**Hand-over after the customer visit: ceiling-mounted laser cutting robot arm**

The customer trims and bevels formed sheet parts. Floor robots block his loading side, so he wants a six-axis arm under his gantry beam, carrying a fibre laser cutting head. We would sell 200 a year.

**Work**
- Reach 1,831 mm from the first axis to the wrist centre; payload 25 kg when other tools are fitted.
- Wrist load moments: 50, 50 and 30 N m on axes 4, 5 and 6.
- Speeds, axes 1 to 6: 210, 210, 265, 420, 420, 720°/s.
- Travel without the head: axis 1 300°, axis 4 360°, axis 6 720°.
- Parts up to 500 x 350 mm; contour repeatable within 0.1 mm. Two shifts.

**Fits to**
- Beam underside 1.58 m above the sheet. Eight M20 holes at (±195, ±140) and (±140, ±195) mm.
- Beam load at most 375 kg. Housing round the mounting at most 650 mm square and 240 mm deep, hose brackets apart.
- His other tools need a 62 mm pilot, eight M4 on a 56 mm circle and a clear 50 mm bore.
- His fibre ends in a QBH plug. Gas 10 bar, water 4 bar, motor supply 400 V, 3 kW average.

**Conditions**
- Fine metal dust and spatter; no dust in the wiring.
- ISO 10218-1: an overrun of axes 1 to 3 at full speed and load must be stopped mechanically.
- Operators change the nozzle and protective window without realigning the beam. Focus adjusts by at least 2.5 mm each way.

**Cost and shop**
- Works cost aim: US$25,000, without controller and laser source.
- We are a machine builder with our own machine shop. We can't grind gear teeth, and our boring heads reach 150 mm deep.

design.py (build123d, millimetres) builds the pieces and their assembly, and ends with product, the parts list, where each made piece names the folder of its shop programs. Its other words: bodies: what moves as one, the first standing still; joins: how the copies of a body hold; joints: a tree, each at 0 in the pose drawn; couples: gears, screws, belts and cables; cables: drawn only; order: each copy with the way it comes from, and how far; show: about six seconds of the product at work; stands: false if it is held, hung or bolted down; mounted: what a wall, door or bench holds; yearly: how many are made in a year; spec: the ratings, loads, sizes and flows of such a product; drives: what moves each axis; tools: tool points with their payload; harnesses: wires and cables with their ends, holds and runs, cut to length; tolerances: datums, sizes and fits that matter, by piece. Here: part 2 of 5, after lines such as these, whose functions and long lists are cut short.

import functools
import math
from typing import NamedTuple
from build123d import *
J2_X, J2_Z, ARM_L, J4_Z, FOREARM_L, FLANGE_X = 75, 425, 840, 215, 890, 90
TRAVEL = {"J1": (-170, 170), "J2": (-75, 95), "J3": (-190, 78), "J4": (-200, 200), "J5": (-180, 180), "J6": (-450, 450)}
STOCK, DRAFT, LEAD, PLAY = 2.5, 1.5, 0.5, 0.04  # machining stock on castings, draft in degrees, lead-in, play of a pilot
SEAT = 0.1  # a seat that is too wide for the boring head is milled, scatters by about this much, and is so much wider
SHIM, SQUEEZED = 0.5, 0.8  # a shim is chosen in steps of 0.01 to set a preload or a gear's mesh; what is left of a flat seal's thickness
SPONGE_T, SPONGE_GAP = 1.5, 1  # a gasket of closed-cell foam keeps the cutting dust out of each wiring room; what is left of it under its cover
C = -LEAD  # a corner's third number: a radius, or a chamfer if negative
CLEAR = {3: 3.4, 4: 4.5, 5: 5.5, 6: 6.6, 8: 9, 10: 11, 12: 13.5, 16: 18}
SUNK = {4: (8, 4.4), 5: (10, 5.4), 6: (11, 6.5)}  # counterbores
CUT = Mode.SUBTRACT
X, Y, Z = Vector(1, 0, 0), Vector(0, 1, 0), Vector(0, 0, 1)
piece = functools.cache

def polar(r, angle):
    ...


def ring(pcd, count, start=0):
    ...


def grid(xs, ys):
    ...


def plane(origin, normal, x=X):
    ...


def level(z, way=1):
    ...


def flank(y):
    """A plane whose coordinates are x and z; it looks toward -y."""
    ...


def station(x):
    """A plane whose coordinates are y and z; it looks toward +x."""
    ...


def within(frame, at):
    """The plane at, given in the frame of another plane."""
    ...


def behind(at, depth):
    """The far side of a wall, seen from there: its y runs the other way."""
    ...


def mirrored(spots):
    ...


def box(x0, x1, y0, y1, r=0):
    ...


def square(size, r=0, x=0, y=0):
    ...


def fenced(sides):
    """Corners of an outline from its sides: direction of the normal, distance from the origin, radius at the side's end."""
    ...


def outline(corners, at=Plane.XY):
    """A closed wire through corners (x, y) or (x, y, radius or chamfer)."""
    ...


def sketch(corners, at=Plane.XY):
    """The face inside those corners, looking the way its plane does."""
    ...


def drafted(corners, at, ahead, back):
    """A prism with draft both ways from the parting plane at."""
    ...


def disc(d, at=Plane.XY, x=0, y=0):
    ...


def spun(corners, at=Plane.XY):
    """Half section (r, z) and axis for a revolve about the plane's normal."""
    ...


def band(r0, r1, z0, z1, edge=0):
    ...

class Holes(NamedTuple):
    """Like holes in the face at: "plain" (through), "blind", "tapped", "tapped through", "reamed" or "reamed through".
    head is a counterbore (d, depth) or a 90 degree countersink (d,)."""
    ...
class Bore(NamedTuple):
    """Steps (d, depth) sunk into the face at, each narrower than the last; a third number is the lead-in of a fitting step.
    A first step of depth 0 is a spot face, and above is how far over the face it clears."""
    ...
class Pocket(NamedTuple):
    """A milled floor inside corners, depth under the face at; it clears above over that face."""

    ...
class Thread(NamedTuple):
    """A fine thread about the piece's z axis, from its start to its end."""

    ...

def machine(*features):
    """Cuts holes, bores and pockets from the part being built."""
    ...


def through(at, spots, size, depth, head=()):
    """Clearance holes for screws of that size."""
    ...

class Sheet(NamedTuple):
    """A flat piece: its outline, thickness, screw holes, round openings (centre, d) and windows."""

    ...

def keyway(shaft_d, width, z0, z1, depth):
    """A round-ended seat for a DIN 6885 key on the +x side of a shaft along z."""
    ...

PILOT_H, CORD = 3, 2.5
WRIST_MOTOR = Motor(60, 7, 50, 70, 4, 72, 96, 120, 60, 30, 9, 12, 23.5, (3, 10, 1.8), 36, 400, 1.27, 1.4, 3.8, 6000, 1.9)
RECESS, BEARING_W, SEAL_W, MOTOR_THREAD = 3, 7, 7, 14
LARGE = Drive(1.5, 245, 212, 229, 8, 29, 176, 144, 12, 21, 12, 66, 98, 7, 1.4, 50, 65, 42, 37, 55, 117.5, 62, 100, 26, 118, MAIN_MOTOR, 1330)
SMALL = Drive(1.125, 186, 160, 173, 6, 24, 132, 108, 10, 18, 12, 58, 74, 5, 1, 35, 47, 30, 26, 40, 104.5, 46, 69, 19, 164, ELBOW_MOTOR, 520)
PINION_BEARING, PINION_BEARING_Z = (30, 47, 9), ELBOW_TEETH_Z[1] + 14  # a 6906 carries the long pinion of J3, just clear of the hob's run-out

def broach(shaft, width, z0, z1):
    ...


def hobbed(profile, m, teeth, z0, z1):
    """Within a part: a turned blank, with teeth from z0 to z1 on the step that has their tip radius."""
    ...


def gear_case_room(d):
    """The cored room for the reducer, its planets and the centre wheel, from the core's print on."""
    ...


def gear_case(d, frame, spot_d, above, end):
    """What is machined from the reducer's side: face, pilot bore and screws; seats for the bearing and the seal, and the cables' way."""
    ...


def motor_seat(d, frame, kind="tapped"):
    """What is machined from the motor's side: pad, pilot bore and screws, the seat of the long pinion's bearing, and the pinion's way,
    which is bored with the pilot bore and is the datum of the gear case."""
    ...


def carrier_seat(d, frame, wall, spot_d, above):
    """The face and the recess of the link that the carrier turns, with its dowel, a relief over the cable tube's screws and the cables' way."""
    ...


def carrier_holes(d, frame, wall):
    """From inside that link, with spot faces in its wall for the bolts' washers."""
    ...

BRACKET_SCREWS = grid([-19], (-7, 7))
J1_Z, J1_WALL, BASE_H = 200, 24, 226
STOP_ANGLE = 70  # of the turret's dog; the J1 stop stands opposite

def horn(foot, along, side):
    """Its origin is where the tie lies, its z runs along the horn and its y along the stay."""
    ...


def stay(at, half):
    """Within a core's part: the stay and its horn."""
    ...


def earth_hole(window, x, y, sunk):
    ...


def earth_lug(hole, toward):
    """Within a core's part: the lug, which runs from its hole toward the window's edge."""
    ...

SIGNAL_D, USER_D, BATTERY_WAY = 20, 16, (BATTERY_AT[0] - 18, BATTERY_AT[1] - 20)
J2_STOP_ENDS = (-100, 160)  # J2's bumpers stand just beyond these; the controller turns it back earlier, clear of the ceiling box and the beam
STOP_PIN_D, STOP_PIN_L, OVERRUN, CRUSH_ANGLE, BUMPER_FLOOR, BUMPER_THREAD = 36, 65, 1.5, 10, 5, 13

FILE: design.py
class Stop(NamedTuple):
    """r: from the axis to the pin; y of the pin's top, of the bumpers' axes and of the floor that is milled beside them; the tube's d, bore and length."""

    r: float
    top: float
    y: float
    floor: float
    d: float
    bore: float
    length: float

    profile = property(lambda s: [(CLEAR[6] / 2, 0), (s.d / 2, 0, C), (s.d / 2, s.length, C), (s.bore / 2, s.length), (s.bore / 2, BUMPER_FLOOR), (CLEAR[6] / 2, BUMPER_FLOOR)])

    def seat(self, centre, angle, way):
        """Where a bumper stands, looking at the pin that comes to that angle from +z and turns on that way about +y."""
        pin, onward = Vector(centre[0], self.y, centre[1]) + Z.rotate(Axis.Y, angle) * self.r, X.rotate(Axis.Y, angle + way * CRUSH_ANGLE / 2) * way
        return plane(pin + onward * (STOP_PIN_D / 2 + self.length), -onward, Y)

    def track(self, seat, length, width):
        """The pocket whose end wall is that seat."""
        return Pocket(plane(seat.origin + Y * (self.floor - self.y), -Y, seat.z_dir), box(0, length, -width / 2, width / 2, 11), above=self.floor - self.y + self.d)


J2_STOP, J3_STOP, J2_PIN_ANGLE = Stop(167, -109.5, -119.5, -107, 24, 17, 55), Stop(115, -69.5, -77.5, -65.5, 18, 13, 40), -7
J2_SEATS = [J2_STOP.seat((J2_X, J2_Z), J2_PIN_ANGLE + end + way * OVERRUN, way) for end, way in zip(J2_STOP_ENDS, (-1, 1))]
J3_SEATS = [J3_STOP.seat((0, 0), 180 - end + way * OVERRUN, way) for end, way in zip(TRAVEL["J3"], (1, -1))]
J2_SEAT_TAPS, J3_SEAT_TAPS = ([Holes(seat, [(0, 0)], 6, BUMPER_THREAD, "tapped") for seat in seats] for seats in (J2_SEATS, J3_SEATS))
BUMPER_HOLE = through(level(BUMPER_FLOOR), [(0, 0)], 6, BUMPER_FLOOR)
STOP_PIN = [(4, 0), (STOP_PIN_D / 2 + 0.025, 0, -1), (STOP_PIN_D / 2 + 0.025, STOP_PIN_L, -1), (4, STOP_PIN_L)]  # its bore lets the air out as it is pressed in


@piece
def make_bumper(stop):
    with BuildPart() as bumper:
        revolve(*spun(stop.profile))
    return bumper.part


@piece
def make_stop_pin():
    with BuildPart() as pin:
        revolve(*spun(STOP_PIN))
    return pin.part


# ---------------------------------------------------------------- Turret
DECK_Z, J2_Y, POT_END = 305, -136, -48
J1_MOTOR_ANGLE, J2_MOTOR_ANGLE = 138, 3
J1_CASE = plane((0, 0, J1_Z), Z, Vector(*polar(1, J1_MOTOR_ANGLE)))
J2_CASE = plane((J2_X, J2_Y, J2_Z), Y, Z.rotate(Axis.Y, -J2_MOTOR_ANGLE))
# Rows of the neck: z; rear, front, arm's side and motors' side; radii at the four corners, from the front on the arm's side
NECK = [(J1_Z + LARGE.face - STOCK, 129.5, 129.5, 129.5, 129.5, (128, 128, 128, 128)), (246, 133, 144, 130, 133, (108, 130, 130, 128.5)),
        (266, 143, 176, 130.5, 141, (62, 132, 134, 129)), (286, 153, 196, 131, 148, (22, 134, 138, 129.5)), (DECK_Z, 157, 201, 131.5, 152, (5, 135, 141, 130))]
NECK_LEAN = 6  # the arm's side closes in toward the front by so many degrees
LIP = [(232, 118, 29, 110), (297, 204, 24, 115), (DECK_Z, 205, 23.8, 115.2)]  # z, radius, from and to angle
RIB_X, HOOD_SCREWS = 199, [(24, 57), (-10, 106)]
RIB_FACE, POT_TOP = plane((RIB_X, 0, DECK_Z), X.rotate(Axis.Y, -1), Y), plane((J2_X, -59, J2_Z + 123.5), Z)
BRACKETS = [Pos(146, 62, DECK_Z) * Rot(0, 0, 180), Pos(100, 140, DECK_Z) * Rot(0, 0, -90)]
EAR_FACE = plane((-6, -132.5, 262), -Y, Z)
BRACKET_W, BRACKET_FOOT, BRACKET_H, BRACKET_T, BRACKET_R = 28, 26, 84, 4, 4
BRACKET_HOLES = through(level(BRACKET_T), BRACKET_SCREWS, 5, BRACKET_T)
BRACKETS.append(EAR_FACE.location)
PLUG = 8  # grease plugs
TURRET_BELOW = gear_case(LARGE, J1_CASE, 264, STOCK + 1, LARGE.motor_z + STOCK)
TURRET_ABOVE = [*motor_seat(LARGE, J1_CASE),
                Holes(level(DECK_Z), [tuple((b * p).position)[:2] for b in BRACKETS[:2] for p in BRACKET_HOLES.places()], 5, 10, "tapped")]
J1_PLUGS = Holes(level(DECK_Z), [polar(78, 20), polar(78, 205)], PLUG, DECK_Z - J1_Z - LARGE.wheel_z, "tapped through")
TURRET_ARM_SIDE = gear_case(LARGE, J2_CASE, 248, 30, LARGE.motor_z + STOCK)
TURRET_MOTOR_SIDE = motor_seat(LARGE, J2_CASE)
TURRET_EARTH = Holes(level(DECK_Z), [(166, 97)], 4, 9, "tapped")
DOG = plane((0, 0, 276), -Z, Vector(*polar(1, STOP_ANGLE)))
DOG_HOLES = Holes(within(DOG, plane((169, 0, 62), X, Y)), grid((-7, 7), [0]), 5, 10, "tapped")  # for a limit switch's cam
EYE_HOLE = Holes(level(DECK_Z), [polar(172, 78)], 10, 36, "tapped through")  # for a lifting eye
ARM_SIDE_Y = -131.5  # where the upper arm passes, nothing of the turret but its milled ear stands further out than this
J2_LUGS = [(box(-60, -28, ARM_SIDE_Y - STOCK, -100, 3), 1, 14), (mirrored(box(45, 100, ARM_SIDE_Y, -60, 3)), -1, 71)]  # behind the bumpers: outline, way from the deck, height
TURRET_JIG = [Holes(RIB_FACE, HOOD_SCREWS, 5, 11, "tapped"), Holes(POT_TOP, [(0, 0)], 5, 11, "tapped"), TURRET_EARTH, DOG_HOLES, EYE_HOLE]
TURRET_ARM_SIDE += [Pocket(EAR_FACE, box(-40, 56, -34, 34, 11), above=4), Holes(EAR_FACE, BRACKET_HOLES.spots, 5, 10, "tapped"),
                    Pocket(flank(ARM_SIDE_Y), box(-85, -22, 222, 335, 11), above=6), J2_STOP.track(J2_SEATS[0], 60, 48), J2_STOP.track(J2_SEATS[1], 175, 116)]
J2_PLUGS = Holes(within(J2_CASE, level(POT_END - J2_Y)), [polar(82, 110), polar(82, 250)], PLUG, POT_END - J2_Y - LARGE.wheel_z, "tapped through")


def neck_section(z, rear, front, near, far, radii):
    lean, near = math.tan(math.radians(NECK_LEAN)), near / math.cos(math.radians(NECK_LEAN))
    corners = [(front, lean * front - near), (front, far), (-rear, far), (-rear, -lean * rear - near)]
    return sketch([(*p, r) for p, r in zip(corners, radii)], level(z))


def lip_section(z, r, start, end):
    a, middle, b, root = (Vector(*polar(*p), z) for p in ((r, start), (r, STOP_ANGLE), (r, end), (0, 0)))
    return Face(Wire([Edge.make_line(root, a), Edge.make_three_point_arc(a, middle, b), Edge.make_line(b, root)]))


def pot_section(y):
    """The shoulder's gear case stands on the deck like an arch."""
    foot, crown = 125.6, 121.3
    return sketch([(J2_X - foot, DECK_Z), (J2_X + foot, DECK_Z), (J2_X + crown, J2_Z + 123.5, 123), (J2_X - crown, J2_Z + 123.5, 123)], flank(y))


def motor_pad(d, frame, z0):
    """The boss that a motor stands on, with its stock."""
    at = within(frame, plane((d.offset, 0, z0), Z))
    return sketch(square(d.motor.frame + 2, 22), at), d.motor_z + STOCK - z0


@piece
def turret_body():
    """As cast, and solid."""
    with BuildPart() as body:
        loft([neck_section(*row) for row in NECK])
        loft([lip_section(*row) for row in LIP], ruled=True)
        extrude(sketch(box(133.6, 170.5, -16.4, 16.4, 3), DOG), 71, taper=DRAFT)
        extrude(sketch(box(110, 172, -22, 22, 4), DOG), 45, taper=DRAFT)
        for lug, way, high in J2_LUGS:
            extrude(sketch(lug, level(DECK_Z, way)), high, taper=1)
        extrude(sketch(box(-28, 16, 100, 134.5, 3), level(DECK_Z, -1)), 73, taper=1)
        extrude(pot_section(POT_END), POT_END - J2_Y - LARGE.face + STOCK)
        extrude(sketch(box(RIB_X - 21, RIB_X, POT_END - 10, 40, 4), level(DECK_Z)), 118, taper=1)
        extrude(*motor_pad(LARGE, J1_CASE, DECK_Z - J1_Z), taper=DRAFT)
        extrude(disc(72, level(DECK_Z)), 10, taper=8)
        extrude(disc(154, within(J2_CASE, level(POT_END - J2_Y))), 15)
        extrude(disc(72, within(J2_CASE, level(POT_END - J2_Y))), 27)
        extrude(*motor_pad(LARGE, J2_CASE, POT_END - J2_Y))
    return body.part


@piece
def make_turret():
    with BuildPart() as turret:
        add(turret_body())
        for frame in (J1_CASE, J2_CASE):
            revolve(*spun(gear_case_room(LARGE), frame), mode=CUT)
        machine(*TURRET_BELOW, *TURRET_ABOVE, *TURRET_ARM_SIDE, *TURRET_MOTOR_SIDE, *TURRET_JIG, *J2_SEAT_TAPS, J1_PLUGS, J2_PLUGS)
    return turret.part


BRACKET_NOTCHES, BRACKET_SLOT = (34, 54), box(-8, 8, 67, 72, 2.5)  # for ties round a bundle that runs along it, or across it


@piece
def make_cable_bracket():
    t, r = BRACKET_T, BRACKET_R
    with BuildPart() as bracket:
        extrude(sketch([(-BRACKET_FOOT, 0), (0, 0, r + t), (0, BRACKET_H), (-t, BRACKET_H), (-t, t, r), (-BRACKET_FOOT, t)], flank(0)), BRACKET_W / 2, both=True)
        extrude([disc(7, station(0), y, z) for y, z in grid((-BRACKET_W / 2, BRACKET_W / 2), BRACKET_NOTCHES)], -t, mode=CUT)
        extrude(sketch(BRACKET_SLOT, station(0)), -t, mode=CUT)
        machine(BRACKET_HOLES)
    return bracket.part


# Hood over the two motors. Rows: y; x at the rim and at the shoulder's height; radius at 45 degrees; z of the crown; x of the rear
HOOD_WALL, HOOD_RIM = 4, 309
HOOD = [(-76, 211, 206, 135, 554, -126), (-42, 211.5, 206.5, 143, 575, -140), (-8, 212, 207, 146, 578, -148), (36, 215, 209, 143, 578, -151),
        (88, 222, 212, 136, 578, -151), (146, 227, 209, 129, 577, -146), (216, 229, 199, 118, 576, -118)]
HOOD_CROWN, HOOD_BLEND, HOOD_EDGE = (-25, 208, 1000), 10, -73  # the crowned side: x, y and radius; the blend round it; y of the open side's edge
HOOD_NOTCH, HOOD_NOTCH_Y = [(-200, 300), (190, 300), (170, 322), (98, 374, 30), (-200, 394)], 40
# The hood's three cast pads lie on cast faces of the turret, and each may shift the others' holes by 1.6. The two front holes give 1.75 each way
# under large washers, and the top one is a slot that gives 2.3 toward the front or the rear
HOOD_PAD_T, HOOD_WASHER, LARGE_WASHER, HOOD_FLOAT = 5, (5.3, 10, 1), (5.3, 15, 2), 1.75
HOOD_PADS = [*((square(26, 12, *p), RIB_FACE) for p in HOOD_SCREWS), (box(-11, 11, -8, 8, 7), POT_TOP)]
HOOD_FRONT_HOLES = Holes(RIB_FACE.offset(HOOD_PAD_T + 11), HOOD_SCREWS, 5 + 2 * HOOD_FLOAT, HOOD_PAD_T + 11, head=(LARGE_WASHER[1] + 2 * HOOD_FLOAT, 11))
HOOD_TOP_SEAT = POT_TOP.offset(HOOD_PAD_T)
HOOD_SLOT = [Pocket(HOOD_TOP_SEAT, box(-7.5, 7.5, -5.8, 5.8, 5.7), above=22), Pocket(HOOD_TOP_SEAT, box(-4.8, 4.8, -3.3, 3.3, 3.2), HOOD_PAD_T + 0.5)]


def hood_section(y, rim, front, diagonal, crown, rear, wall=0):
    dx, dz = polar(diagonal - wall, 45)
    at, low = flank(y), HOOD_RIM - wall
    nose = [(rim - wall, low), (front - wall, 415), (J2_X + dx, J2_Z + dz), (J2_X + 10, crown - wall)]
    tail = [(-38, crown - wall), (-54 + wall / 2, crown - 6 - wall), (rear + 6 + wall, 490), (rear + wall, 460), (rear - 4 + wall, low)]
    p = [at.from_local_coords(q) for q in nose + tail]
    return Face(Wire([Edge.make_spline(p[:4], [p[1] - p[0], -X * 90], parameters=[0, 1, 2, 3], scale=False), Edge.make_line(p[3], p[4]),
                      Edge.make_bezier(p[4], p[4] - X * 10, p[5]), Edge.make_line(p[5], p[6]), Edge.make_bezier(p[6], p[7] + (p[7] - p[8]) / 7, p[7]),
                      Edge.make_line(p[7], p[8]), Edge.make_line(p[8], p[0])]))


def hood_body(wall):
    x, y, r = HOOD_CROWN
    with BuildPart() as body:
        loft([hood_section(*row, wall) for row in HOOD])
        revolve(*spun([(0, 280), (r + 4 - wall, 280), (r - 1 - wall, 480, 1000), (r - 12 - wall, 600), (0, 600)], plane((x, y - r, 0), Z, -Y)), mode=Mode.INTERSECT)
        wrap = body.faces().filter_by(GeomType.BSPLINE).edges()
        fillet(wrap.filter_by(lambda edge: edge.bounding_box().min.Y > HOOD[-2][0] and edge.center().Z > HOOD_RIM + 1), HOOD_BLEND - wall)
    return body.part


@piece
def hood_skin():
    with BuildPart() as skin:
        add(hood_body(0))
        split(bisect_by=plane((0, HOOD_EDGE, HOOD_RIM), Y.rotate(Axis.X, -DRAFT)))
    return skin.part


@piece
def hood_room():
    """All that the core forms: the inside, less the screws' pads, and the opening over the J1 motor."""
    with BuildPart() as room:
        add(hood_body(HOOD_WALL))
        extrude([sketch(*pad) for pad in HOOD_PADS], 30, mode=CUT)
        extrude(sketch(HOOD_NOTCH, flank(230)), 230 - HOOD_NOTCH_Y)
    return room.part


@piece
def make_hood():
    with BuildPart() as hood:
        add(hood_skin())
        add(hood_room(), mode=CUT)
        machine(HOOD_FRONT_HOLES, *HOOD_SLOT)
    return hood.part


# ---------------------------------------------------------------- Upper arm
J3_Y, ARM_PARTING, ARM_WALL = -88, -150, 8
J2_WALL, J3_WALL = 18, 16
J2_CARRIER, J3_CARRIER = plane((0, J2_Y, 0), Y, Z), plane((0, J3_Y, ARM_L), Y, X)
# Rows: z; rear and front edge; inner and outer face; width of the bevel round the outer face
ARM_ROWS = [(0, -118, 118, -135, -222, 16), (70, -123, 107, -135, -223, 20), (140, -137, 78, -135, -225, 27), (210, -153, 49, -135, -226, 32),
            (280, -167, 28, -135, -225, 34), (350, -177, 13, -134, -223, 34), (420, -182, 3, -133, -220, 34), (490, -182, 0, -132, -216, 34),
            (560, -177, 4, -130, -210, 33), (630, -164, 18, -124, -201, 30), (700, -140, 46, -107, -191, 25), (770, -107, 80, -90, -182, 17), (840, -93, 93, -87, -179, 13)]
SHOULDER_RIM, ELBOW_RIM = flank(-225), plane((0, -182, ARM_L), -Y)
SHOULDER_CAP_D, ELBOW_CAP_D, SHOULDER_MOUTH, ELBOW_MOUTH = 198, 156, 170, 132
ARM_HORNS = [horn((-82, -180, 160), (-1, 0, 3), (3, 0, 1)), horn((-68, -152, 690), (-1, 0, -4), (4, 0, -1))]
CORE_PLUG_AT, CORE_PLUG_D = plane((-96, -122.5, 628), Y), 36
# The stop pins of J2 and J3 are pressed into posts that tie the arm's two walls
PIN_POSTS, PIN_POST_D = [plane(Z.rotate(Axis.Y, J2_PIN_ANGLE) * J2_STOP.r + Y * J2_Y, Y), plane((0, J3_Y - 2, ARM_L - J3_STOP.r), Y)], 56
PIN_DEPTHS = [STOP_PIN_L + at.origin.Y - stop.top for at, stop in zip(PIN_POSTS, (J2_STOP, J3_STOP))]
# The casting is bolted down on four outriggers to be milled. A flat stub of each is left on the parting line
STUB_W, STUB_T, STUB_H = 20, 12, 2
ARM_STUBS = [plane((x, ARM_PARTING, z), Y, X.rotate(Axis.Y, -angle)) for x, z, angle in ((-118, 0, 180), (49, 210, 20), (18, 630, -17), (-93, ARM_L, 180))]
STUB_CUTS = [Pocket(at.offset(STUB_T / 2), box(STUB_H, STUB_H + 23, -26, 26, 11), STUB_T, 1) for at in ARM_STUBS]
ARM_INNER = [*carrier_seat(LARGE, J2_CARRIER, J2_WALL, 204, STOCK + 1), *carrier_seat(SMALL, J3_CARRIER, J3_WALL, 160, STOCK + 1),
             Bore(CORE_PLUG_AT, [(CORE_PLUG_D + 14, 0), (CORE_PLUG_D, 16, LEAD)], 12),
             *(Bore(at, [(PIN_POST_D + 8, 0), (STOP_PIN_D, deep, LEAD)], STOCK + 1) for at, deep in zip(PIN_POSTS, PIN_DEPTHS))]
CAP_SCREWS = {SHOULDER_CAP_D: ring(185, 6), ELBOW_CAP_D: ring(144, 6)}
ARM_EARTH = Holes(flank(J2_Y - J2_WALL - 1), [(0, 66)], 4, 9, "tapped")
ARM_OUTER = [Bore(ARM_EARTH.at.shift_origin(ARM_EARTH.places()[0].position), [(36, 0)], 2), ARM_EARTH, Bore(SHOULDER_RIM, [(SHOULDER_CAP_D + 20, 0)], STOCK + 1), Bore(ELBOW_RIM, [(ELBOW_CAP_D + 20, 0)], STOCK + 1),
             Holes(SHOULDER_RIM, CAP_SCREWS[SHOULDER_CAP_D], 4, 9, "tapped"), Holes(ELBOW_RIM, CAP_SCREWS[ELBOW_CAP_D], 4, 9, "tapped"),
             carrier_holes(LARGE, J2_CARRIER, J2_WALL), carrier_holes(SMALL, J3_CARRIER, J3_WALL)]


def arm_edge(x, way, inner, outer, bevel, wall):
    """Corners of a section's front or rear wall, from the inner face to the outer one."""
    x, inner, outer = x - way * wall, inner - wall, outer + wall
    return [(x - way * 0.03 * (inner - ARM_PARTING), inner, 4 if wall else 7), (x, ARM_PARTING), (x - way * 1.5, outer + 0.75 * bevel, 10), (x - way * (bevel + 1.5), outer, 10)]


def arm_body(wall=0):
    """A beam lofted between two half hubs; with wall, the room in it."""
    sections = [outline(arm_edge(x1, 1, *rest, wall) + arm_edge(x0, -1, *rest, wall)[::-1], level(z)) for z, x0, x1, *rest in ARM_ROWS]
    parts = [Solid.make_loft(sections)]
    for (z, _, r, inner, outer, bevel), way in ((ARM_ROWS[0], 1), (ARM_ROWS[-1], -1)):
        half = [(0, inner - wall), *arm_edge(r, 1, inner, outer, bevel, wall), (0, outer + wall)]
        parts.append(Solid.revolve(sketch(half, level(z)), 180, Axis((0, 0, z), Y * way)))
    return Solid(Shell([f for p in parts for f in p.faces() if f.geom_type != GeomType.PLANE or abs(f.normal_at().Z) < 0.9]))


@piece
def upper_arm_body():
    """As cast, and solid."""
    with BuildPart() as body:
        add(arm_body())
        extrude(disc(198, J2_CARRIER.offset(-4)), 4 + RECESS + STOCK, taper=4)
        extrude(disc(154, J3_CARRIER.offset(-12)), 12 + RECESS + STOCK, taper=4)
        extrude(disc(SHOULDER_CAP_D + 2, SHOULDER_RIM.offset(-10)), 10 + STOCK, taper=4)
        extrude(disc(ELBOW_CAP_D + 2, ELBOW_RIM.offset(-10)), 10 + STOCK, taper=4)
        extrude(disc(PIN_POST_D, PIN_POSTS[1].offset(-22)), 22 + STOCK, taper=4)
        add([drafted(box(-4, STUB_H + STOCK, -STUB_W / 2, STUB_W / 2), at, STUB_T / 2, STUB_T / 2) for at in ARM_STUBS])
    return body.part


@piece
def upper_arm_room():
    with BuildPart() as room:
        add(arm_body(ARM_WALL))
        for frame, d, wall in ((J2_CARRIER, 190, J2_WALL), (J3_CARRIER, 146, J3_WALL)):
            extrude(disc(d, frame.offset(-wall - 2)), 40, mode=CUT)
        for rim, d, mouth in ((SHOULDER_RIM, SHOULDER_CAP_D, SHOULDER_MOUTH), (ELBOW_RIM, ELBOW_CAP_D, ELBOW_MOUTH)):
            extrude(disc(d, rim.offset(-17)), 30, mode=CUT)
            extrude(disc(mouth, rim.offset(-18)), 50)
        extrude([disc(PIN_POST_D, at) for at in PIN_POSTS], -110, mode=CUT)
        extrude(disc(CORE_PLUG_D + 16, CORE_PLUG_AT.offset(10)), -24, mode=CUT)
        extrude(disc(CORE_PLUG_D - 2 * STOCK, CORE_PLUG_AT.offset(-20)), 50)
        for at in ARM_HORNS:
            stay(at, 60)
    return room.part


@piece
def make_upper_arm():
    with BuildPart() as arm:
        add(upper_arm_body())
        add(upper_arm_room(), mode=CUT)
        machine(*ARM_INNER, *ARM_OUTER, *STUB_CUTS)
    return arm.part


CAP_WALL, CAP_SOCKET_HOLE = 2, USER_D + 0.4
CAPS = {SHOULDER_CAP_D: (SHOULDER_MOUTH, 30, 40), ELBOW_CAP_D: (ELBOW_MOUTH, 14, 25)}  # d of the dome, height, slope


def cap_holes(d):
    return through(level(CAP_WALL), CAP_SCREWS[d], 4, CAP_WALL)


def cap_side(d, t):
    """The cap's inside from its middle outward, or its outside if t is the wall."""
    mouth, high, slope = CAPS[d]
    foot, top = mouth / 2 - 1 + t * math.tan(math.radians(slope / 2)), high - CAP_WALL
    return [(0, top + t), (foot - top / math.tan(math.radians(slope)), top + t, 38 + t), (foot, t, 5 - t), (d / 2, t)]


@piece
def make_arm_cap(d):
    """A domed cover over a hub; the shoulder's has a hole for the user cable's socket."""
    with BuildPart() as cap:
        revolve(*spun(cap_side(d, 0) + cap_side(d, CAP_WALL)[::-1]))
        machine(cap_holes(d))
        if d == SHOULDER_CAP_D:
            extrude(disc(CAP_SOCKET_HOLE), CAPS[d][1], mode=CUT)
    return cap.part


@piece
def make_cap_gasket(d):
    with BuildPart() as gasket:
        revolve(*spun(band(CAPS[d][0] / 2, d / 2, 0, SPONGE_T)))
        machine(cap_holes(d))
    return gasket.part


@piece
def make_grommet(hole, bore, wall):
    """It sits in a wall from z = 0 down."""
    r = hole / 2
    with BuildPart() as grommet:
        revolve(*spun([(bore / 2, 3, 1), (r + 3, 3, 1.5), (r + 3, 0), (r, 0), (r, -wall), (r + 1.5, -wall), (r, -wall - 3), (bore / 2, -wall - 3, 1)]))
    return grommet.part


CORE_PLUG = [(0, 3), (CORE_PLUG_D / 2 + 4, 3, 2), (CORE_PLUG_D / 2 + 4, 0), (CORE_PLUG_D / 2 + 0.04, 0), (CORE_PLUG_D / 2 + 0.04, -10, -1),
             (CORE_PLUG_D / 2 - 3, -10), (CORE_PLUG_D / 2 - 3, 0), (0, 0)]


@piece
def make_core_plug():
    with BuildPart() as plug:
        revolve(*spun(CORE_PLUG))
    return plug.part


# ---------------------------------------------------------------- Wrist gearing, shared by J4, J5 and J6
SPUR_M, SPUR_W = 1, 8
SPURS = {"J4": (20, 30), "J5": (20, 30), "J6": (24, 26)}  # teeth of the pinion and the wheel; J6's motor must also follow J5, so it is geared down less
SPUR_STEP = (24, 7)  # from a motor's axis to its shaft's
MOTOR_PLATE_T, WHEEL_ROOM, PINION_ROOM, GEAR_DEPTH = 30, 35, 26.6, 16  # a spur pair runs inside its motor's plate
# A hypoid pinion is one piece with its shaft. Two 30203 close behind its head take the tooth load, and a 6801 floats at its tail.
# The plate clamps their cups between two shims; thickness moved from one shim to the other sets the pinion's mounting distance.
SHAFT_D, THRUST_BEARING, TAIL_BEARING, CUP_SHIM, PINION_NUT = 12, (17, 40, 32), (12, 21, 5), (36, 40), (17, 28, 5)
SHOULDER_D, NECK_D, MESH_GAP = 23, 15, 0.1


class Hypoid(NamedTuple):
    """A lapped set. Along the pinion, z runs from its housing's face toward the motor."""

    pinion_teeth: int
    ring_teeth: int
    pitch_d: float
    seat: float  # from the housing's face to the front of the bearings
    collar: float  # from there, the length of the shaft's shoulder, and where the teeth begin and end
    teeth: tuple

    ratio = property(lambda h: h.ring_teeth // h.pinion_teeth)
    mesh = property(lambda h: h.pitch_d / 2 + MESH_GAP)
    heel = property(lambda h: THRUST_BEARING[2] - h.seat)
    thread = property(lambda h: Thread(True, PINION_NUT[0], 1, h.heel + PINION_NUT[2] + 1, h.heel - 1))


WRIST_SEAT = 147  # as deep as a boring head reaches
HYPOID = {"J4": Hypoid(2, 90, 18, THRUST_BEARING[2] + SHIM, 4, (10, 38)), "J5": Hypoid(2, 90, 18, WRIST_SEAT, 14, (21, 40)), "J6": Hypoid(3, 66, 16, WRIST_SEAT, 14, (38, 60))}
SPUR_TEETH_Z = (GEAR_DEPTH - MOTOR_PLATE_T - SPUR_W - 2, GEAR_DEPTH - MOTOR_PLATE_T - 1)  # of the pinion, in its motor's frame
SHAFT_KEY, WHEEL_SEAT = (4, 8, 2.5), GEAR_DEPTH - SPUR_W - 2


def spur_wheel_profile(teeth):
    tip = SPUR_M * (teeth / 2 + 1)
    return [(6, -SPUR_W - 2, -0.3), (tip, -SPUR_W - 2), (tip, -2), (7.5, -2), (7.5, 0), (6, 0, -0.3)]


def spur_pinion_profile(teeth):
    tip = SPUR_M * (teeth / 2 + 1)
    return [(4.5, -WRIST_MOTOR.shoulder, -0.3), (8, -WRIST_MOTOR.shoulder), (8, SPUR_TEETH_Z[1]), (tip, SPUR_TEETH_Z[1]), (tip, SPUR_TEETH_Z[0]), (4.5, SPUR_TEETH_Z[0], -0.3)]


@piece
def make_spur_wheel(teeth):
    with BuildPart() as wheel:
        hobbed(spur_wheel_profile(teeth), SPUR_M, teeth, -SPUR_W - 2, -2)
        extrude(*broach(12, 4, -SPUR_W - 2, 0), mode=CUT)
    return wheel.part


@piece
def make_spur_pinion(teeth):
    with BuildPart() as pinion:
        hobbed(spur_pinion_profile(teeth), SPUR_M, teeth, *SPUR_TEETH_Z)
        extrude(*broach(9, 3, SPUR_TEETH_Z[0], -WRIST_MOTOR.shoulder), mode=CUT)
    return pinion.part


@piece
def make_hypoid_pinion(h):
    """It is drawn to its pitch surface, without the spiral teeth"""
    r, neck, tail, (start, end) = THRUST_BEARING[0] / 2, NECK_D / 2, GEAR_DEPTH + TAIL_BEARING[2], (-h.seat - z for z in h.teeth)
    with BuildPart() as pinion:
        revolve(*spun([(0, tail), (SHAFT_D / 2, tail, C), (SHAFT_D / 2, WHEEL_SEAT), (neck, WHEEL_SEAT), (neck, h.thread.start), (r, h.thread.start, C), (r, -h.seat),
                       (SHOULDER_D / 2, -h.seat), (SHOULDER_D / 2, -h.seat - h.collar), (neck, -h.seat - h.collar - 4, 2), (neck, start + 1), (h.pitch_d / 2, start), (h.pitch_d / 2, end, -1.5), (0, end)]))
        machine(keyway(SHAFT_D, SHAFT_KEY[0], WHEEL_SEAT + 1, WHEEL_SEAT + 1 + SHAFT_KEY[1], SHAFT_KEY[2]))
    return pinion.part


SPACER_BORE, SPACER_D, SPACER_END = 34, THRUST_BEARING[1] - 0.1, HYPOID["J5"].heel + SHIM
SPACER = [(SPACER_BORE / 2, SPACER_END), (SPACER_D / 2, SPACER_END, -0.3), (SPACER_D / 2, 0, -0.3), (SPACER_BORE / 2, 0)]


@piece
def make_bearing_spacer():
    """It reaches from the motors' plate to the cups of J5 or J6."""
    with BuildPart() as spacer:
        revolve(*spun(SPACER))
    return spacer.part


def shaft_bore(at, shaft, h):
    """The bearings' seat, and the pinion's way beyond."""
    return Bore(within(at, plane((*shaft, 0), Z)), [(THRUST_BEARING[1], h.seat + SHIM, LEAD), (34, h.seat + h.collar + 22)])


def motor_plate_features(shafts, motors):
    """A plate's underside holds the spur wheels and the shafts' tail bearings, its top the motors."""
    top, floor = level(MOTOR_PLATE_T), GEAR_DEPTH + TAIL_BEARING[2] + 0.5
    below = [Bore(plane((*p, 0), -Z), [(WHEEL_ROOM, GEAR_DEPTH - 1), (TAIL_BEARING[1], floor, LEAD), (19, floor + 1)]) for p in shafts]
    above = [Bore(plane((*p, MOTOR_PLATE_T), Z), [(WRIST_MOTOR.pilot, PILOT_H, LEAD), (PINION_ROOM, MOTOR_PLATE_T + 0.5)]) for p in motors]
    return below, [*above, Holes(top, [(x + u, y + v) for x, y in motors for u, v in WRIST_MOTOR.holes.spots], 4, 8, "tapped")]


# ---------------------------------------------------------------- Elbow housing
J3_CASE = plane((0, J3_Y, 0), Y, X)
ELBOW_NEAR, ELBOW_FAR, ELBOW_WALL, ELBOW_FRONT = J3_Y + SMALL.face, J3_Y + SMALL.motor_z, 8, 262
HUB_R, BARREL_R, BACK_ANGLE, BROW_ANGLE, BROW_FROM_J3 = 95, 100, 158, -37, 142  # the angles are those of the faces' normals
J4_AXIS = plane((0, 0, J4_Z), X, Y)  # its z is the elbow's x


def elbow_face(angle, distance):
    normal = Vector(polar(1, angle)[0], 0, polar(1, angle)[1])
    return plane(normal * distance, normal, Y)


BACK, BROW = elbow_face(BACK_ANGLE, HUB_R - 3), elbow_face(BROW_ANGLE, BROW_FROM_J3 - 3)
BACK_WINDOW, BACK_COVER, BACK_SCREWS = box(-41, 41, -228, -80, 14), box(-54, 54, -241, -67, 16), grid((-47.5, 47.5), (-222, -154, -86))
USER_AT, COVER_T, COVER_THREAD = (6, 128), 2, 8

USER_WINDOW, USER_PANEL = (box(USER_AT[0] - w, USER_AT[0] + w, USER_AT[1] - h, USER_AT[1] + h, r) for w, h, r in ((27, 47, 10), (40, 60, 8)))
USER_SCREWS = grid((USER_AT[0] - 33, USER_AT[0] + 33), (USER_AT[1] - 51, USER_AT[1] + 51))
USER_SOCKET, PARKING_SOCKET = (USER_AT[0], USER_AT[1] - 20), (USER_AT[0], USER_AT[1] + 24)
J4_TILT, J4_FACE, J4_SHAFT = -38, 101, (32, 194.5)
J4_MOTOR = (J4_SHAFT[0] + SPUR_STEP[0], J4_SHAFT[1] + SPUR_STEP[1])
J4_ALONG = Vector(0, *polar(1, J4_TILT))
J4_PAD = plane(Vector(0, 0, J4_Z) + J4_ALONG * J4_FACE, J4_ALONG, Vector(0, *polar(1, J4_TILT + 90)))  # its x lies across the forearm, its y along it
J4_PLATE, J4_PLATE_SCREWS, J4_PLATE_PINS = (5, 104, 161, 250), grid((14, 97), (168, 243)), [(57, 243), (97, 205)]
J4_BORE, J4_ROOM, J4_FLANGE_D, J4_FLANGE_T, J4_SCREWS = 134, 181, 176, 14, ring(156, 8, 22.5)
J4_BEARING, J4_SEAL, J4_TAIL_SEAL, HOLLOW = (80, 110, 16), (95, 115, 9), (58, 72, 8), 50
ELBOW_HORN, ELBOW_GROMMET, ELBOW_GROMMET_D = horn((12, 24, 126), -Z, -X), plane((58, ELBOW_FAR, 156), Y), 28
ELBOW_SIDE_WALL, ELBOW_GROMMET_BORE = 12, 7.5  # the grommet is slit, and closes round the bundle once the plugs have passed
ELBOW_ARM_SIDE = [*gear_case(SMALL, J3_CASE, 192, STOCK + 1, SMALL.seal_z + 12), *(J3_STOP.track(seat, 30, 54) for seat in J3_SEATS)]
ELBOW_MOTOR_SIDE = [*motor_seat(SMALL, J3_CASE, "tapped through"), Bore(ELBOW_GROMMET, [(ELBOW_GROMMET_D + 10, 0), (ELBOW_GROMMET_D, ELBOW_SIDE_WALL + 1)], 12),
                    Holes(plane((186, ELBOW_FAR + STOCK, 0), Y), grid([0], (-56, -102)), 6, 9, "tapped")]  # for accessories
ELBOW_EARTH = earth_hole(BACK, 33, -120, 7)
J3_LUG_AT, J3_LUG = plane((0, ELBOW_NEAR, 0), -Y, Z.rotate(Axis.Y, -sum(TRAVEL["J3"]) / 2)), [(107, -30, 3), (131, -50, 3), (143, -36, 6), (143, 36, 6), (131, 50, 3), (107, 30, 3)]  # between the two bumpers
J3_LUG_H = ELBOW_NEAR - J3_STOP.y + J3_STOP.d / 2
J4_FRONT = J4_AXIS.offset(ELBOW_FRONT)
ELBOW_J4_SIDE = [Bore(J4_FRONT, [(2 * BARREL_R + 8, 0), (J4_BORE, 64, 1)], 8), Holes(J4_FRONT, J4_SCREWS, 6, 14, "tapped"),
                 Bore(J4_AXIS.offset(J4_ROOM), [(J4_TAIL_SEAL[1], J4_TAIL_SEAL[2] + 1, LEAD), (J4_TAIL_SEAL[0] + 4, 16)])]
ELBOW_PAD_SIDE = [Pocket(J4_PAD, box(-2, 130, 150, 262, 11), above=STOCK + 1), shaft_bore(J4_PAD, J4_SHAFT, HYPOID["J4"]),
                  Holes(J4_PAD, J4_PLATE_SCREWS, 5, 12, "tapped"), Holes(J4_PAD, J4_PLATE_PINS, 4, 7, "reamed")]
ELBOW_BACK_SIDE = [Pocket(BACK, box(-110, 110, -310, -60, 11), above=7), Holes(BACK, BACK_SCREWS, 4, COVER_THREAD, "tapped")]
ELBOW_BROW_SIDE = [Pocket(BROW, [(x + math.copysign(3, x - USER_AT[0]), y + math.copysign(3, y - USER_AT[1]), 11) for x, y, _ in USER_PANEL], above=4), Holes(BROW, USER_SCREWS, 4, COVER_THREAD, "tapped")]
ELBOW_PLUGS = [*(Holes(elbow_face(angle, HUB_R), [(J3_Y + 59, 0)], PLUG, 28, "tapped through") for angle in (180, 270)),  # inlet and outlet of J3 and of J4
               *(Holes(plane(Vector(190, 0, J4_Z) + way * BARREL_R, way), [(0, 0)], PLUG, 37, "tapped through") for way in (Z, -Y))]


def elbow_outline(front, end, wall=0, seat=0):
    return fenced([(-90, HUB_R - wall, 70 - wall), (BROW_ANGLE, BROW_FROM_J3 - seat, 20), (0, front, 0), (90, end, 0), (BACK_ANGLE, HUB_R - seat, HUB_R - seat)])


def on_pad(across, along):
    """y and z of a point of the J4 motor's boss."""
    return tuple(J4_PAD.from_local_coords((across, 0, along - J4_FACE)))[1:]


def barrel(wall, front):
    return spun([(0, -60), (BARREL_R - 16 - wall, -60), (BARREL_R - wall, 130, 300), (BARREL_R - wall, front), (0, front)], J4_AXIS)


@piece
def elbow_body():
    """As cast, and solid."""
    with BuildPart() as nose:
        revolve(*barrel(0, 280))
        add(drafted(fenced([(-90, -100, 0), (0, ELBOW_FRONT + 5, 0), (90, 330, 0), (BACK_ANGLE, HUB_R + 2, 0)]), flank(0), 110, 110), mode=Mode.INTERSECT)
    with BuildPart() as boss:
        extrude(sketch([(0, 140), (60, 140), on_pad(3, J4_FACE + STOCK), (*on_pad(108, J4_FACE + STOCK), 5), (68, J4_Z + 94, 35), (0, J4_Z + 97)], station(150)), 110)
        add(drafted(box(156, 256, 100, 340), flank(0), 5, 170), mode=Mode.INTERSECT)
    with BuildPart() as body:
        add(drafted(elbow_outline(252, 236), flank(0), STOCK - ELBOW_NEAR, ELBOW_FAR + STOCK))
        fillet(body.faces().sort_by(Axis.Y)[-1].edges(), 12)
        add([nose.part, boss.part])
        extrude(sketch(J3_LUG, J3_LUG_AT), J3_LUG_H, taper=DRAFT)
    return body.part


@piece
def elbow_room():
    """The cored room for the harness, with the J4 gear case."""
    near, far, d = ELBOW_NEAR + ELBOW_WALL, ELBOW_FAR - ELBOW_SIDE_WALL, SMALL
    with BuildPart() as tail:
        revolve(*barrel(ELBOW_WALL, J4_ROOM - 14))
        extrude(sketch(box(-120, 120, -330, 0), BACK.offset(-10)), 120, mode=CUT)
        extrude(sketch(box(-70, 200, 100, 200), flank(far - 6)), -50, mode=CUT)
    with BuildPart() as in_boss:
        pocket = sketch([(*on_pad(*p), 6) for p in ((60, 83), (99, 83), (105, 12), (76, 12), (60, 42))], station(J4_ROOM - 24))
        extrude(pocket, 10)
        extrude(disc(2 * (BARREL_R - ELBOW_WALL - 1), J4_AXIS), J4_ROOM, mode=Mode.INTERSECT)
        extrude(pocket.moved(Pos(10, 0, 0)), 77)
    with BuildPart() as room:
        extrude(sketch(elbow_outline(J4_ROOM + 20, 228, ELBOW_WALL + 2, 14), flank(far)), far - near)
        add(tail.part)
        extrude(disc(2 * BARREL_R, J4_AXIS.offset(J4_ROOM - 15)), 60, mode=CUT)
        add(in_boss.part)
        revolve(*spun([(0, 0), (96, 0), (96, d.length + 9, 5), (77, d.length + 9), (77, d.wheel_z + 9, 5), (56, d.wheel_z + 9), (56, d.bearing_z + 9, 5), (31, d.bearing_z + 9),
                       (31, d.seal_z + 10, 3), (0, d.seal_z + 10)], J3_CASE), mode=CUT)
        extrude(disc(PINION_BEARING[1] + 13, J3_CASE, d.offset), d.motor_z, mode=CUT)
        stay(ELBOW_HORN, 130)
        extrude([sketch(BACK_WINDOW, BACK.offset(-16)), sketch(USER_WINDOW, BROW.offset(-16))], 40)
        earth_lug(ELBOW_EARTH, (1, 0))
        r, bore = J4_TAIL_SEAL[0] / 2 - 1, J4_BORE / 2 - STOCK
        revolve(*spun([(0, J4_ROOM - 20), (r, J4_ROOM - 20), (r, J4_ROOM), (bore, J4_ROOM, 3), (bore, ELBOW_FRONT + 30), (0, ELBOW_FRONT + 30)], J4_AXIS))
    return room.part


@piece
def make_elbow_housing():
    with BuildPart() as housing:
        add(elbow_body())
        add(elbow_room(), mode=CUT)
        revolve(*spun(gear_case_room(SMALL), J3_CASE), mode=CUT)
        machine(*ELBOW_ARM_SIDE, *ELBOW_MOTOR_SIDE, *ELBOW_J4_SIDE, *ELBOW_PAD_SIDE, *ELBOW_BACK_SIDE, *ELBOW_BROW_SIDE, *ELBOW_PLUGS, *J3_SEAT_TAPS, ELBOW_EARTH)
    return housing.part


ELBOW_COVER, USER_PLATE = Sheet(BACK_COVER, COVER_T, BACK_SCREWS), Sheet(USER_PANEL, COVER_T, USER_SCREWS, [(at, USER_D + 0.4) for at in (USER_SOCKET, PARKING_SOCKET)])
BACK_GASKET, USER_GASKET = Sheet(BACK_COVER, SPONGE_T, BACK_SCREWS, windows=[BACK_WINDOW]), Sheet(USER_PANEL, SPONGE_T, USER_SCREWS, windows=[USER_WINDOW])


@piece
def make_elbow_cover():
    with BuildPart() as cover:
        ELBOW_COVER.build()
    return cover.part


@piece
def make_user_panel():
    with BuildPart() as panel:
        USER_PLATE.build()
    return panel.part


PLATE_TOP = level(MOTOR_PLATE_T)
J4_PLATE_BELOW, J4_PLATE_ABOVE = motor_plate_features([J4_SHAFT], [J4_MOTOR])
J4_PLATE_HOLES = through(PLATE_TOP, J4_PLATE_SCREWS, 5, MOTOR_PLATE_T, SUNK[5])
J4_PLATE_ABOVE += [J4_PLATE_HOLES, Holes(PLATE_TOP, J4_PLATE_PINS, 4, MOTOR_PLATE_T, "reamed through")]
GUARD_TAPS = Holes(plane((J4_PLATE[1], 0, MOTOR_PLATE_T / 2), X, Y), [(186, 0), (224, 0)], 4, 8, "tapped")
GUARD_WALL, GUARD_GAP, GUARD_H = 3, 0.4, 162
GUARD_HOLES = through(GUARD_TAPS.at.offset(GUARD_WALL + 0.15), GUARD_TAPS.spots, 4, GUARD_WALL + 0.15)


@piece
def make_j4_motor_plate():
    with BuildPart() as plate:
        extrude(sketch(box(*J4_PLATE, 6)), MOTOR_PLATE_T)
        machine(*J4_PLATE_BELOW, *J4_PLATE_ABOVE, GUARD_TAPS)
    return plate.part


def guard_body(wall):
    x0, x1, y0, y1 = J4_PLATE
    rows = [(0, -0.3, 0), (MOTOR_PLATE_T, 0, 0), (GUARD_H - 26 + wall / 3, 2.5, 0), (GUARD_H - GUARD_WALL + wall, 2.5, 13)]  # z, draft, bevel
    return [sketch(box(x0 - GUARD_GAP - wall + draft + bevel, x1 + wall - draft - bevel, y0 - GUARD_GAP - wall + draft + bevel / 2, y1 + GUARD_GAP + wall - draft - bevel, 6 + wall), level(z))
            for z, draft, bevel in rows]


@piece
def guard_moulding():
    x0, x1, y0, _ = J4_PLATE
    with BuildPart() as cover:
        loft(guard_body(GUARD_WALL), ruled=True)
        loft(guard_body(0), ruled=True, mode=CUT)
        extrude(sketch([(x0 + 7, -20), (x1 - 7, -20), (x1 - 13, GUARD_H - 14, 10), (x0 + 13, GUARD_H - 14, 10)], flank(y0 + 12)), 20, mode=CUT)  # the cables' way
    return cover.part


@piece
def make_j4_motor_cover():
    with BuildPart() as cover:
        add(guard_moulding())
        machine(GUARD_HOLES)
    return cover.part


# ---------------------------------------------------------------- J4: bearing housing, spindle and ring gear along z
J4_REAR, J4_SPINDLE_END, J4_TAIL, J4_RING_FACE = ELBOW_FRONT - 36, 281, J4_ROOM - 16, J4_SHAFT[1] + HYPOID["J4"].mesh
J4_BEARINGS = (J4_REAR, ELBOW_FRONT + 4 - J4_BEARING[2])
J4_SHOULDER = J4_BEARINGS[1] + J4_BEARING[2] + SHIM  # a shim at each end of the bearings sets both their preload and the ring gear's mounting distance
J4_CAP_Z, J4_O_RING_Z = ELBOW_FRONT + J4_FLANGE_T, ELBOW_FRONT - 8
J4_PILOT = J4_BORE - 0.12  # its seat is milled
J4_HOUSING = [(J4_BEARING[1] / 2, J4_REAR, C), (J4_PILOT / 2, J4_REAR, -1), (J4_PILOT / 2, J4_O_RING_Z - 2), (J4_BORE / 2 - 2.5, J4_O_RING_Z - 2),
              (J4_BORE / 2 - 2.5, J4_O_RING_Z + 2), (J4_PILOT / 2, J4_O_RING_Z + 2), (J4_PILOT / 2, ELBOW_FRONT), (J4_FLANGE_D / 2, ELBOW_FRONT, C),
              (J4_FLANGE_D / 2, J4_CAP_Z, -2), (J4_SEAL[1] / 2, J4_CAP_Z, C), (J4_SEAL[1] / 2, J4_CAP_Z - J4_SEAL[2]), (J4_BEARING[1] / 2, J4_CAP_Z - J4_SEAL[2], C),
              (J4_BEARING[1] / 2, J4_BEARINGS[1]), (51, J4_BEARINGS[1]), (51, J4_REAR + J4_BEARING[2]), (J4_BEARING[1] / 2, J4_REAR + J4_BEARING[2])]
J4_HOUSING_HOLES = through(level(J4_CAP_Z), J4_SCREWS, 6, J4_FLANGE_T, SUNK[6])
J4_SPINDLE = [(HOLLOW / 2, J4_TAIL, 1.5), (J4_TAIL_SEAL[0] / 2, J4_TAIL, -1), (J4_TAIL_SEAL[0] / 2, J4_REAR), (J4_BEARING[0] / 2, J4_REAR, C), (J4_BEARING[0] / 2, J4_SHOULDER),
              (J4_SEAL[0] / 2, J4_SHOULDER, -1), (J4_SEAL[0] / 2, J4_SPINDLE_END, C), (HOLLOW / 2, J4_SPINDLE_END, C)]
FOREARM_SCREWS, FOREARM_PIN = ring(66, 8, 22.5), [(40, 0)]
J4_RING_SCREWS = ring(69, 8, 22.5)
J4_SPINDLE_FRONT = [Holes(level(J4_SPINDLE_END), FOREARM_SCREWS, 6, 13, "tapped"), Holes(level(J4_SPINDLE_END), FOREARM_PIN, 5, 8, "reamed")]
J4_SPINDLE_REAR = [Holes(level(J4_REAR, -1), J4_RING_SCREWS, 5, 10, "tapped")]
J4_RING_HOLES = through(level(J4_REAR - 12, -1), J4_RING_SCREWS, 5, 12)


@piece
def make_j4_bearing_housing():
    with BuildPart() as housing:
        revolve(*spun(J4_HOUSING))
        machine(J4_HOUSING_HOLES)
    return housing.part


@piece
def make_j4_spindle():
    with BuildPart() as spindle:
        revolve(*spun(J4_SPINDLE))
        machine(*J4_SPINDLE_FRONT, *J4_SPINDLE_REAR)
    return spindle.part


@piece
def make_j4_ring_gear():
    """It is drawn to its pitch surface, without the spiral teeth"""
    bore, seat = (J4_TAIL_SEAL[0] + PLAY) / 2, (J4_BEARING[0] - PLAY) / 2
    with BuildPart() as wheel:
        revolve(*spun([(bore, J4_REAR, C), (seat, J4_REAR), (seat, J4_REAR - SHIM), (45, J4_REAR - SHIM), (45, J4_REAR - 2),
                       (64, J4_REAR - 2, -1), (64, J4_RING_FACE, -1), (44, J4_RING_FACE, -1), (44, J4_REAR - 12), (bore, J4_REAR - 12)]))
        machine(J4_RING_HOLES)
    return wheel.part


# ---------------------------------------------------------------- Forearm
FOREARM_REAR, FOREARM_FRONT, FOREARM_WALL, FOREARM_FLANGE = J4_SPINDLE_END - RECESS, 642, 8, 14
# Rows: x; round side and motors' side; lower and upper face; radii on the round side and on the motors' side
FOREARM_ROWS = [(270, 78, -77, 78, -78, 76, 75), (356, 76, -98, 77, -74, 72, 50), (430, 73, -119, 77, -71, 68, 24), (500, 70, -126, 78, -69, 64, 14),
                (575, 67, -126, 78, -68, 62, 12), (652, 65, -126, 78, -68, 60, 12)]
MOUTH_D, MOUTH_Y, MOUTH_WALL = 90, 5, 584
MOUTH = [(596, 90), (606, 10, 40), (FOREARM_FRONT + 5, -30)]
MOTOR_ROOM = box(45.5, 111, -59, 67, 3)
# The face toward the wrist arm looks back at the motors; its coordinates are -y and z
WRIST_ROOT = plane((FOREARM_FRONT + MOTOR_PLATE_T, 0, 0), -X, -Y)
FOREARM_FACE = behind(WRIST_ROOT.offset(MOTOR_PLATE_T), 0)
WRIST_SCREWS, WRIST_PINS, WRIST_THREAD = grid((36, 118), (-54, 62)), grid([36], (-36, 44)), 17
SIDE_FACE = flank(-126)
SIDE_WINDOW, SIDE_COVER = box(484, 580, -40, 48, 10), Sheet(box(472, 592, -52, 60, 8), COVER_T, grid((478.5, 532, 585.5), (-46, 54)))
SIDE_GASKET = SIDE_COVER._replace(thick=SPONGE_T, windows=[SIDE_WINDOW])
# A bulkhead parts the open mouth from the wiring room. The forearm's bolts are driven through its hole, which a plug then closes
BULKHEAD, BULKHEAD_T, BULKHEAD_HOLE = plane((498, MOUTH_Y, 0), X, Y), 8, 86
FOREARM_HORN = horn((432, -44, 0), (-2, 1, 0), (-1, -2, 0))
FOREARM_END = plane((FOREARM_REAR, 0, 0), -X, Y)
FOREARM_INSIDE = station(J4_SPINDLE_END + FOREARM_FLANGE)
FOREARM_HOLES = through(FOREARM_INSIDE, FOREARM_SCREWS, 6, FOREARM_FLANGE)
FOREARM_BACK_FACE = Bore(FOREARM_INSIDE, [(79, 0)], STOCK + 0.5)
FOREARM_ROOT = [Bore(FOREARM_END, [(170, 0), (J4_SEAL[0] + SEAT, RECESS, LEAD), (HOLLOW, RECESS + FOREARM_FLANGE + STOCK + 1)], 6),
                through(FOREARM_END.offset(-RECESS), FOREARM_SCREWS, 6, FOREARM_FLANGE + STOCK), Holes(FOREARM_END.offset(-RECESS), mirrored(FOREARM_PIN), 5, 9, "reamed")]
FOREARM_NOSE = [Pocket(FOREARM_FACE, box(5, 145, -95, 85), above=6), Holes(FOREARM_FACE, mirrored(WRIST_SCREWS), 6, WRIST_THREAD, "tapped"), Holes(FOREARM_FACE, mirrored(WRIST_PINS), 5, 8, "reamed")]
FOREARM_SIDE = [Pocket(SIDE_FACE, box(450, 614, -75, 85), above=STOCK + 2), Holes(SIDE_FACE, SIDE_COVER.screws, 4, COVER_THREAD, "tapped")]
FOREARM_BOSS = plane((327, 80, 30), Y)
FOREARM_MOUNTS = [Holes(level(-68, -1), [(615, 78)], 6, 9, "tapped through"), Holes(plane((628.5, -12, 56), X + Y, Z), [(0, 0)], 6, 10, "tapped"),
                  Holes(FOREARM_BOSS, [(0, 0)], 6, 9, "tapped")]  # for accessories
FOREARM_EARTH = earth_hole(SIDE_FACE, 492, 4, 6.5)


def forearm_section(x, y1, y0, z1, z0, round_r, side_r, wall=0):
    y1, y0, z1, z0, lean = y1 - wall, y0 + 1.85 * wall, z1 - wall, z0 + wall, math.tan(math.radians(DRAFT))
    round_r, side_r = round_r - wall, max(side_r - 1.85 * wall, 3)
    return sketch([(y1, 0), (y1 - lean * z1, z1, round_r), (y0 + lean * z1, z1, side_r), (y0, 0), (y0 - lean * z0, z0, side_r), (y1 + lean * z0, z0, round_r)], station(x))


@piece
def forearm_body():
    """As cast, and solid."""
    with BuildPart() as body:
        loft([forearm_section(*row) for row in FOREARM_ROWS])
        add(drafted([(FOREARM_REAR - 5, -140), (MOUTH[-1][0], -140), *MOUTH[::-1], (FOREARM_REAR - 5, 90)], Plane.XY, 90, 90), mode=Mode.INTERSECT)
        add(drafted(box(469, 595, SIDE_FACE.origin.Y - STOCK - 1.5, -100, 3), Plane.XY, 62, 54))
        extrude(sketch(box(-11, 11, -25, 0, 4), plane(FOREARM_BOSS.origin - Z * 30 + Y, Z)), 41, taper=DRAFT)
    return body.part


@piece
def forearm_room():
    start = J4_SPINDLE_END + FOREARM_FLANGE + STOCK
    with BuildPart() as room:
        loft([forearm_section(*row, FOREARM_WALL) for row in FOREARM_ROWS])
        extrude(sketch(box(start, MOUTH_WALL, -150, 150), level(-100)), 200, mode=Mode.INTERSECT)
        extrude(sketch(box(490, 600, -MOTOR_ROOM[0][0], 6 - MOTOR_ROOM[0][0], 2.5), level(-100)), 200, mode=CUT)  # the wall between the hollow and the motors
        extrude(sketch(box(-MOTOR_ROOM[0][0] - MOUTH_Y + 3, 100, -100, 100), BULKHEAD), -BULKHEAD_T, mode=CUT)
        extrude(disc(BULKHEAD_HOLE, BULKHEAD.offset(1)), -BULKHEAD_T - 2)
        stay(FOREARM_HORN, 100)
        extrude(sketch(MOTOR_ROOM, WRIST_ROOT.offset(-10)), WRIST_ROOT.origin.X + 14 - MOUTH_WALL)
        extrude(disc(MOUTH_D - 2, station(MOUTH_WALL - 4), MOUTH_Y), 90)
        extrude(sketch(SIDE_WINDOW, SIDE_FACE.offset(-24)), 50)
        earth_lug(FOREARM_EARTH, (-1, 0))
        extrude(disc(HOLLOW - 2 * STOCK, station(FOREARM_REAR - 30)), 60)
    return room.part


@piece
def make_forearm():
    with BuildPart() as forearm:
        add(forearm_body())
        add(forearm_room(), mode=CUT)
        machine(*FOREARM_ROOT, FOREARM_BACK_FACE, *FOREARM_NOSE, *FOREARM_SIDE, *FOREARM_MOUNTS, FOREARM_EARTH)
    return forearm.part


@piece
def make_blanking_plug():
    """It snaps into the bulkhead, which lies from z = 0 down."""
    r = BULKHEAD_HOLE / 2
    with BuildPart() as plug:
        revolve(*spun([(0, 3), (r + 1, 3, 1), (r + 1, 0), (r, 0), (r, -BULKHEAD_T), (r + 1, -BULKHEAD_T), (r - 1, -BULKHEAD_T - 4), (r - 4, -BULKHEAD_T - 4), (r - 4, 0), (0, 0)]))
    return plug.part


@piece
def make_forearm_cover():
    with BuildPart() as cover:
        SIDE_COVER.build()
    return cover.part


# ---------------------------------------------------------------- Wrist arm: the one-sided fork that carries J5
SHAFT_U = 102  # u is the distance from the forearm's axis toward the motors' side
WRIST_SHAFTS = {"J5": (SHAFT_U, 28), "J6": (SHAFT_U, -20)}
WRIST_MOTORS = {axis: (u - SPUR_STEP[0], z + math.copysign(SPUR_STEP[1], z)) for axis, (u, z) in WRIST_SHAFTS.items()}
WRIST_PLATE, WRIST_PLATE_SCREWS = box(27, 126, -61, 69, 9), [(78, 4), (119, 4)]
WRIST_PLATE_BELOW, WRIST_PLATE_ABOVE = motor_plate_features(WRIST_SHAFTS.values(), WRIST_MOTORS.values())
WRIST_PLATE_HOLES = through(PLATE_TOP, WRIST_PLATE_SCREWS, 4, MOTOR_PLATE_T, SUNK[4])
WRIST_PLATE_ABOVE += [WRIST_PLATE_HOLES, through(PLATE_TOP, WRIST_SCREWS, 6, MOTOR_PLATE_T), Holes(PLATE_TOP, WRIST_PINS, 5, MOTOR_PLATE_T, "reamed through")]


@piece
def make_wrist_motor_plate():
    with BuildPart() as plate:
        extrude(sketch(WRIST_PLATE), MOTOR_PLATE_T)
        machine(*WRIST_PLATE_BELOW, *WRIST_PLATE_ABOVE)
    return plate.part


FORK_INNER, FORK_OUTER, NOSE_R, ROOT_T = 56, 126, 67, 15
ROOT_X, FORK_PARTING, FORK_T = WRIST_ROOT.origin.X, flank(-FORK_OUTER - STOCK), FORK_OUTER + STOCK - FORK_INNER
J5_AXIS = plane((FOREARM_L, 0, 0), -Y)  # its z is u
WRIST_BEARING, WRIST_SEAL, J5_BEARING_U, J5_ROOM_D, CLAMP_T = (60, 90, 13), (70, 85, 7), 66, 114, 4
J5_BEARING_TOP = J5_BEARING_U + WRIST_BEARING[2]
CLAMP_U = J5_BEARING_TOP + SHIM  # each crossed roller bearing is clamped between two shims, which set the mesh of the gear that it carries
FORK_POCKET = box(ROOT_X + 20, 780, -33, 41, 12)
CLAMP_SCREWS = ring(101, 6, 30)


def fork_outline(start, inset=0):
    """Straight flanks that flare into the round nose."""
    r, nose = NOSE_R - inset, fenced([(-112, NOSE_R - inset, NOSE_R - inset), (0, NOSE_R - inset, NOSE_R - inset), (112, NOSE_R - inset, 0)])
    flare = lambda z: (FOREARM_L - (r - abs(z) * math.sin(math.radians(68))) / math.cos(math.radians(68)), z, 80)
    low, high = inset - 46, 54 - inset
    return [(start, low, 4), flare(low), *((FOREARM_L + x, z, r - 0.5) for x, z, _ in nose[:2]), flare(high), (start, high, 4)]


FORK_SCREWS = [*grid((ROOT_X + 13, 745, 805), (-40, 48)), *((FOREARM_L + x, z) for x, z in (polar(61.5, a) for a in (-105, -63, -21, 21, 63, 105)))]
GASKET_T = 1
FORK_COVER = Sheet(fork_outline(ROOT_X + 6, 0.5), 3, FORK_SCREWS)
FORK_GASKET = Sheet(FORK_COVER.edge, GASKET_T, FORK_SCREWS, [((FOREARM_L, 0), J5_ROOM_D)], [FORK_POCKET])
FORK_PLUGS = [Holes(plane((FOREARM_L, -98, way * NOSE_R), Z * way), [(0, 0)], PLUG, 11, "tapped through") for way in (1, -1)]  # grease inlet and outlet
ROOT_FRONT = behind(WRIST_ROOT, ROOT_T)
WRIST_ARM_HOLES = through(ROOT_FRONT, mirrored(WRIST_SCREWS), 6, ROOT_T)
FORK_ROOT = [Pocket(WRIST_ROOT, box(5, 150, -85, 95), above=6), *(shaft_bore(WRIST_ROOT, p, HYPOID[axis]) for axis, p in WRIST_SHAFTS.items()),
             through(WRIST_ROOT, WRIST_SCREWS, 6, ROOT_T + 4), Holes(WRIST_ROOT, WRIST_PLATE_SCREWS, 4, 11, "tapped"), Holes(WRIST_ROOT, WRIST_PINS, 5, 8, "reamed")]
FORK_OUTSIDE = [Pocket(flank(-FORK_OUTER), box(ROOT_X - 30, 980, -95, 95), above=12),
                *(Pocket(flank(-111), box(ROOT_X + ROOT_T, ROOT_X + ROOT_T + 9, *z, 3), above=FORK_OUTER - 111) for z in ((-75, -46), (54, 83))),
                Bore(J5_AXIS.offset(FORK_OUTER), [(J5_ROOM_D, FORK_OUTER - CLAMP_U), (WRIST_BEARING[1], FORK_OUTER - J5_BEARING_U + SHIM, LEAD), (80, FORK_OUTER - FORK_INNER + STOCK + 1)]),
                Holes(flank(-FORK_OUTER), FORK_SCREWS, 4, 8, "tapped")]
CLAMP_TAPS = Holes(J5_AXIS.offset(CLAMP_U), CLAMP_SCREWS, 4, 9, "tapped")
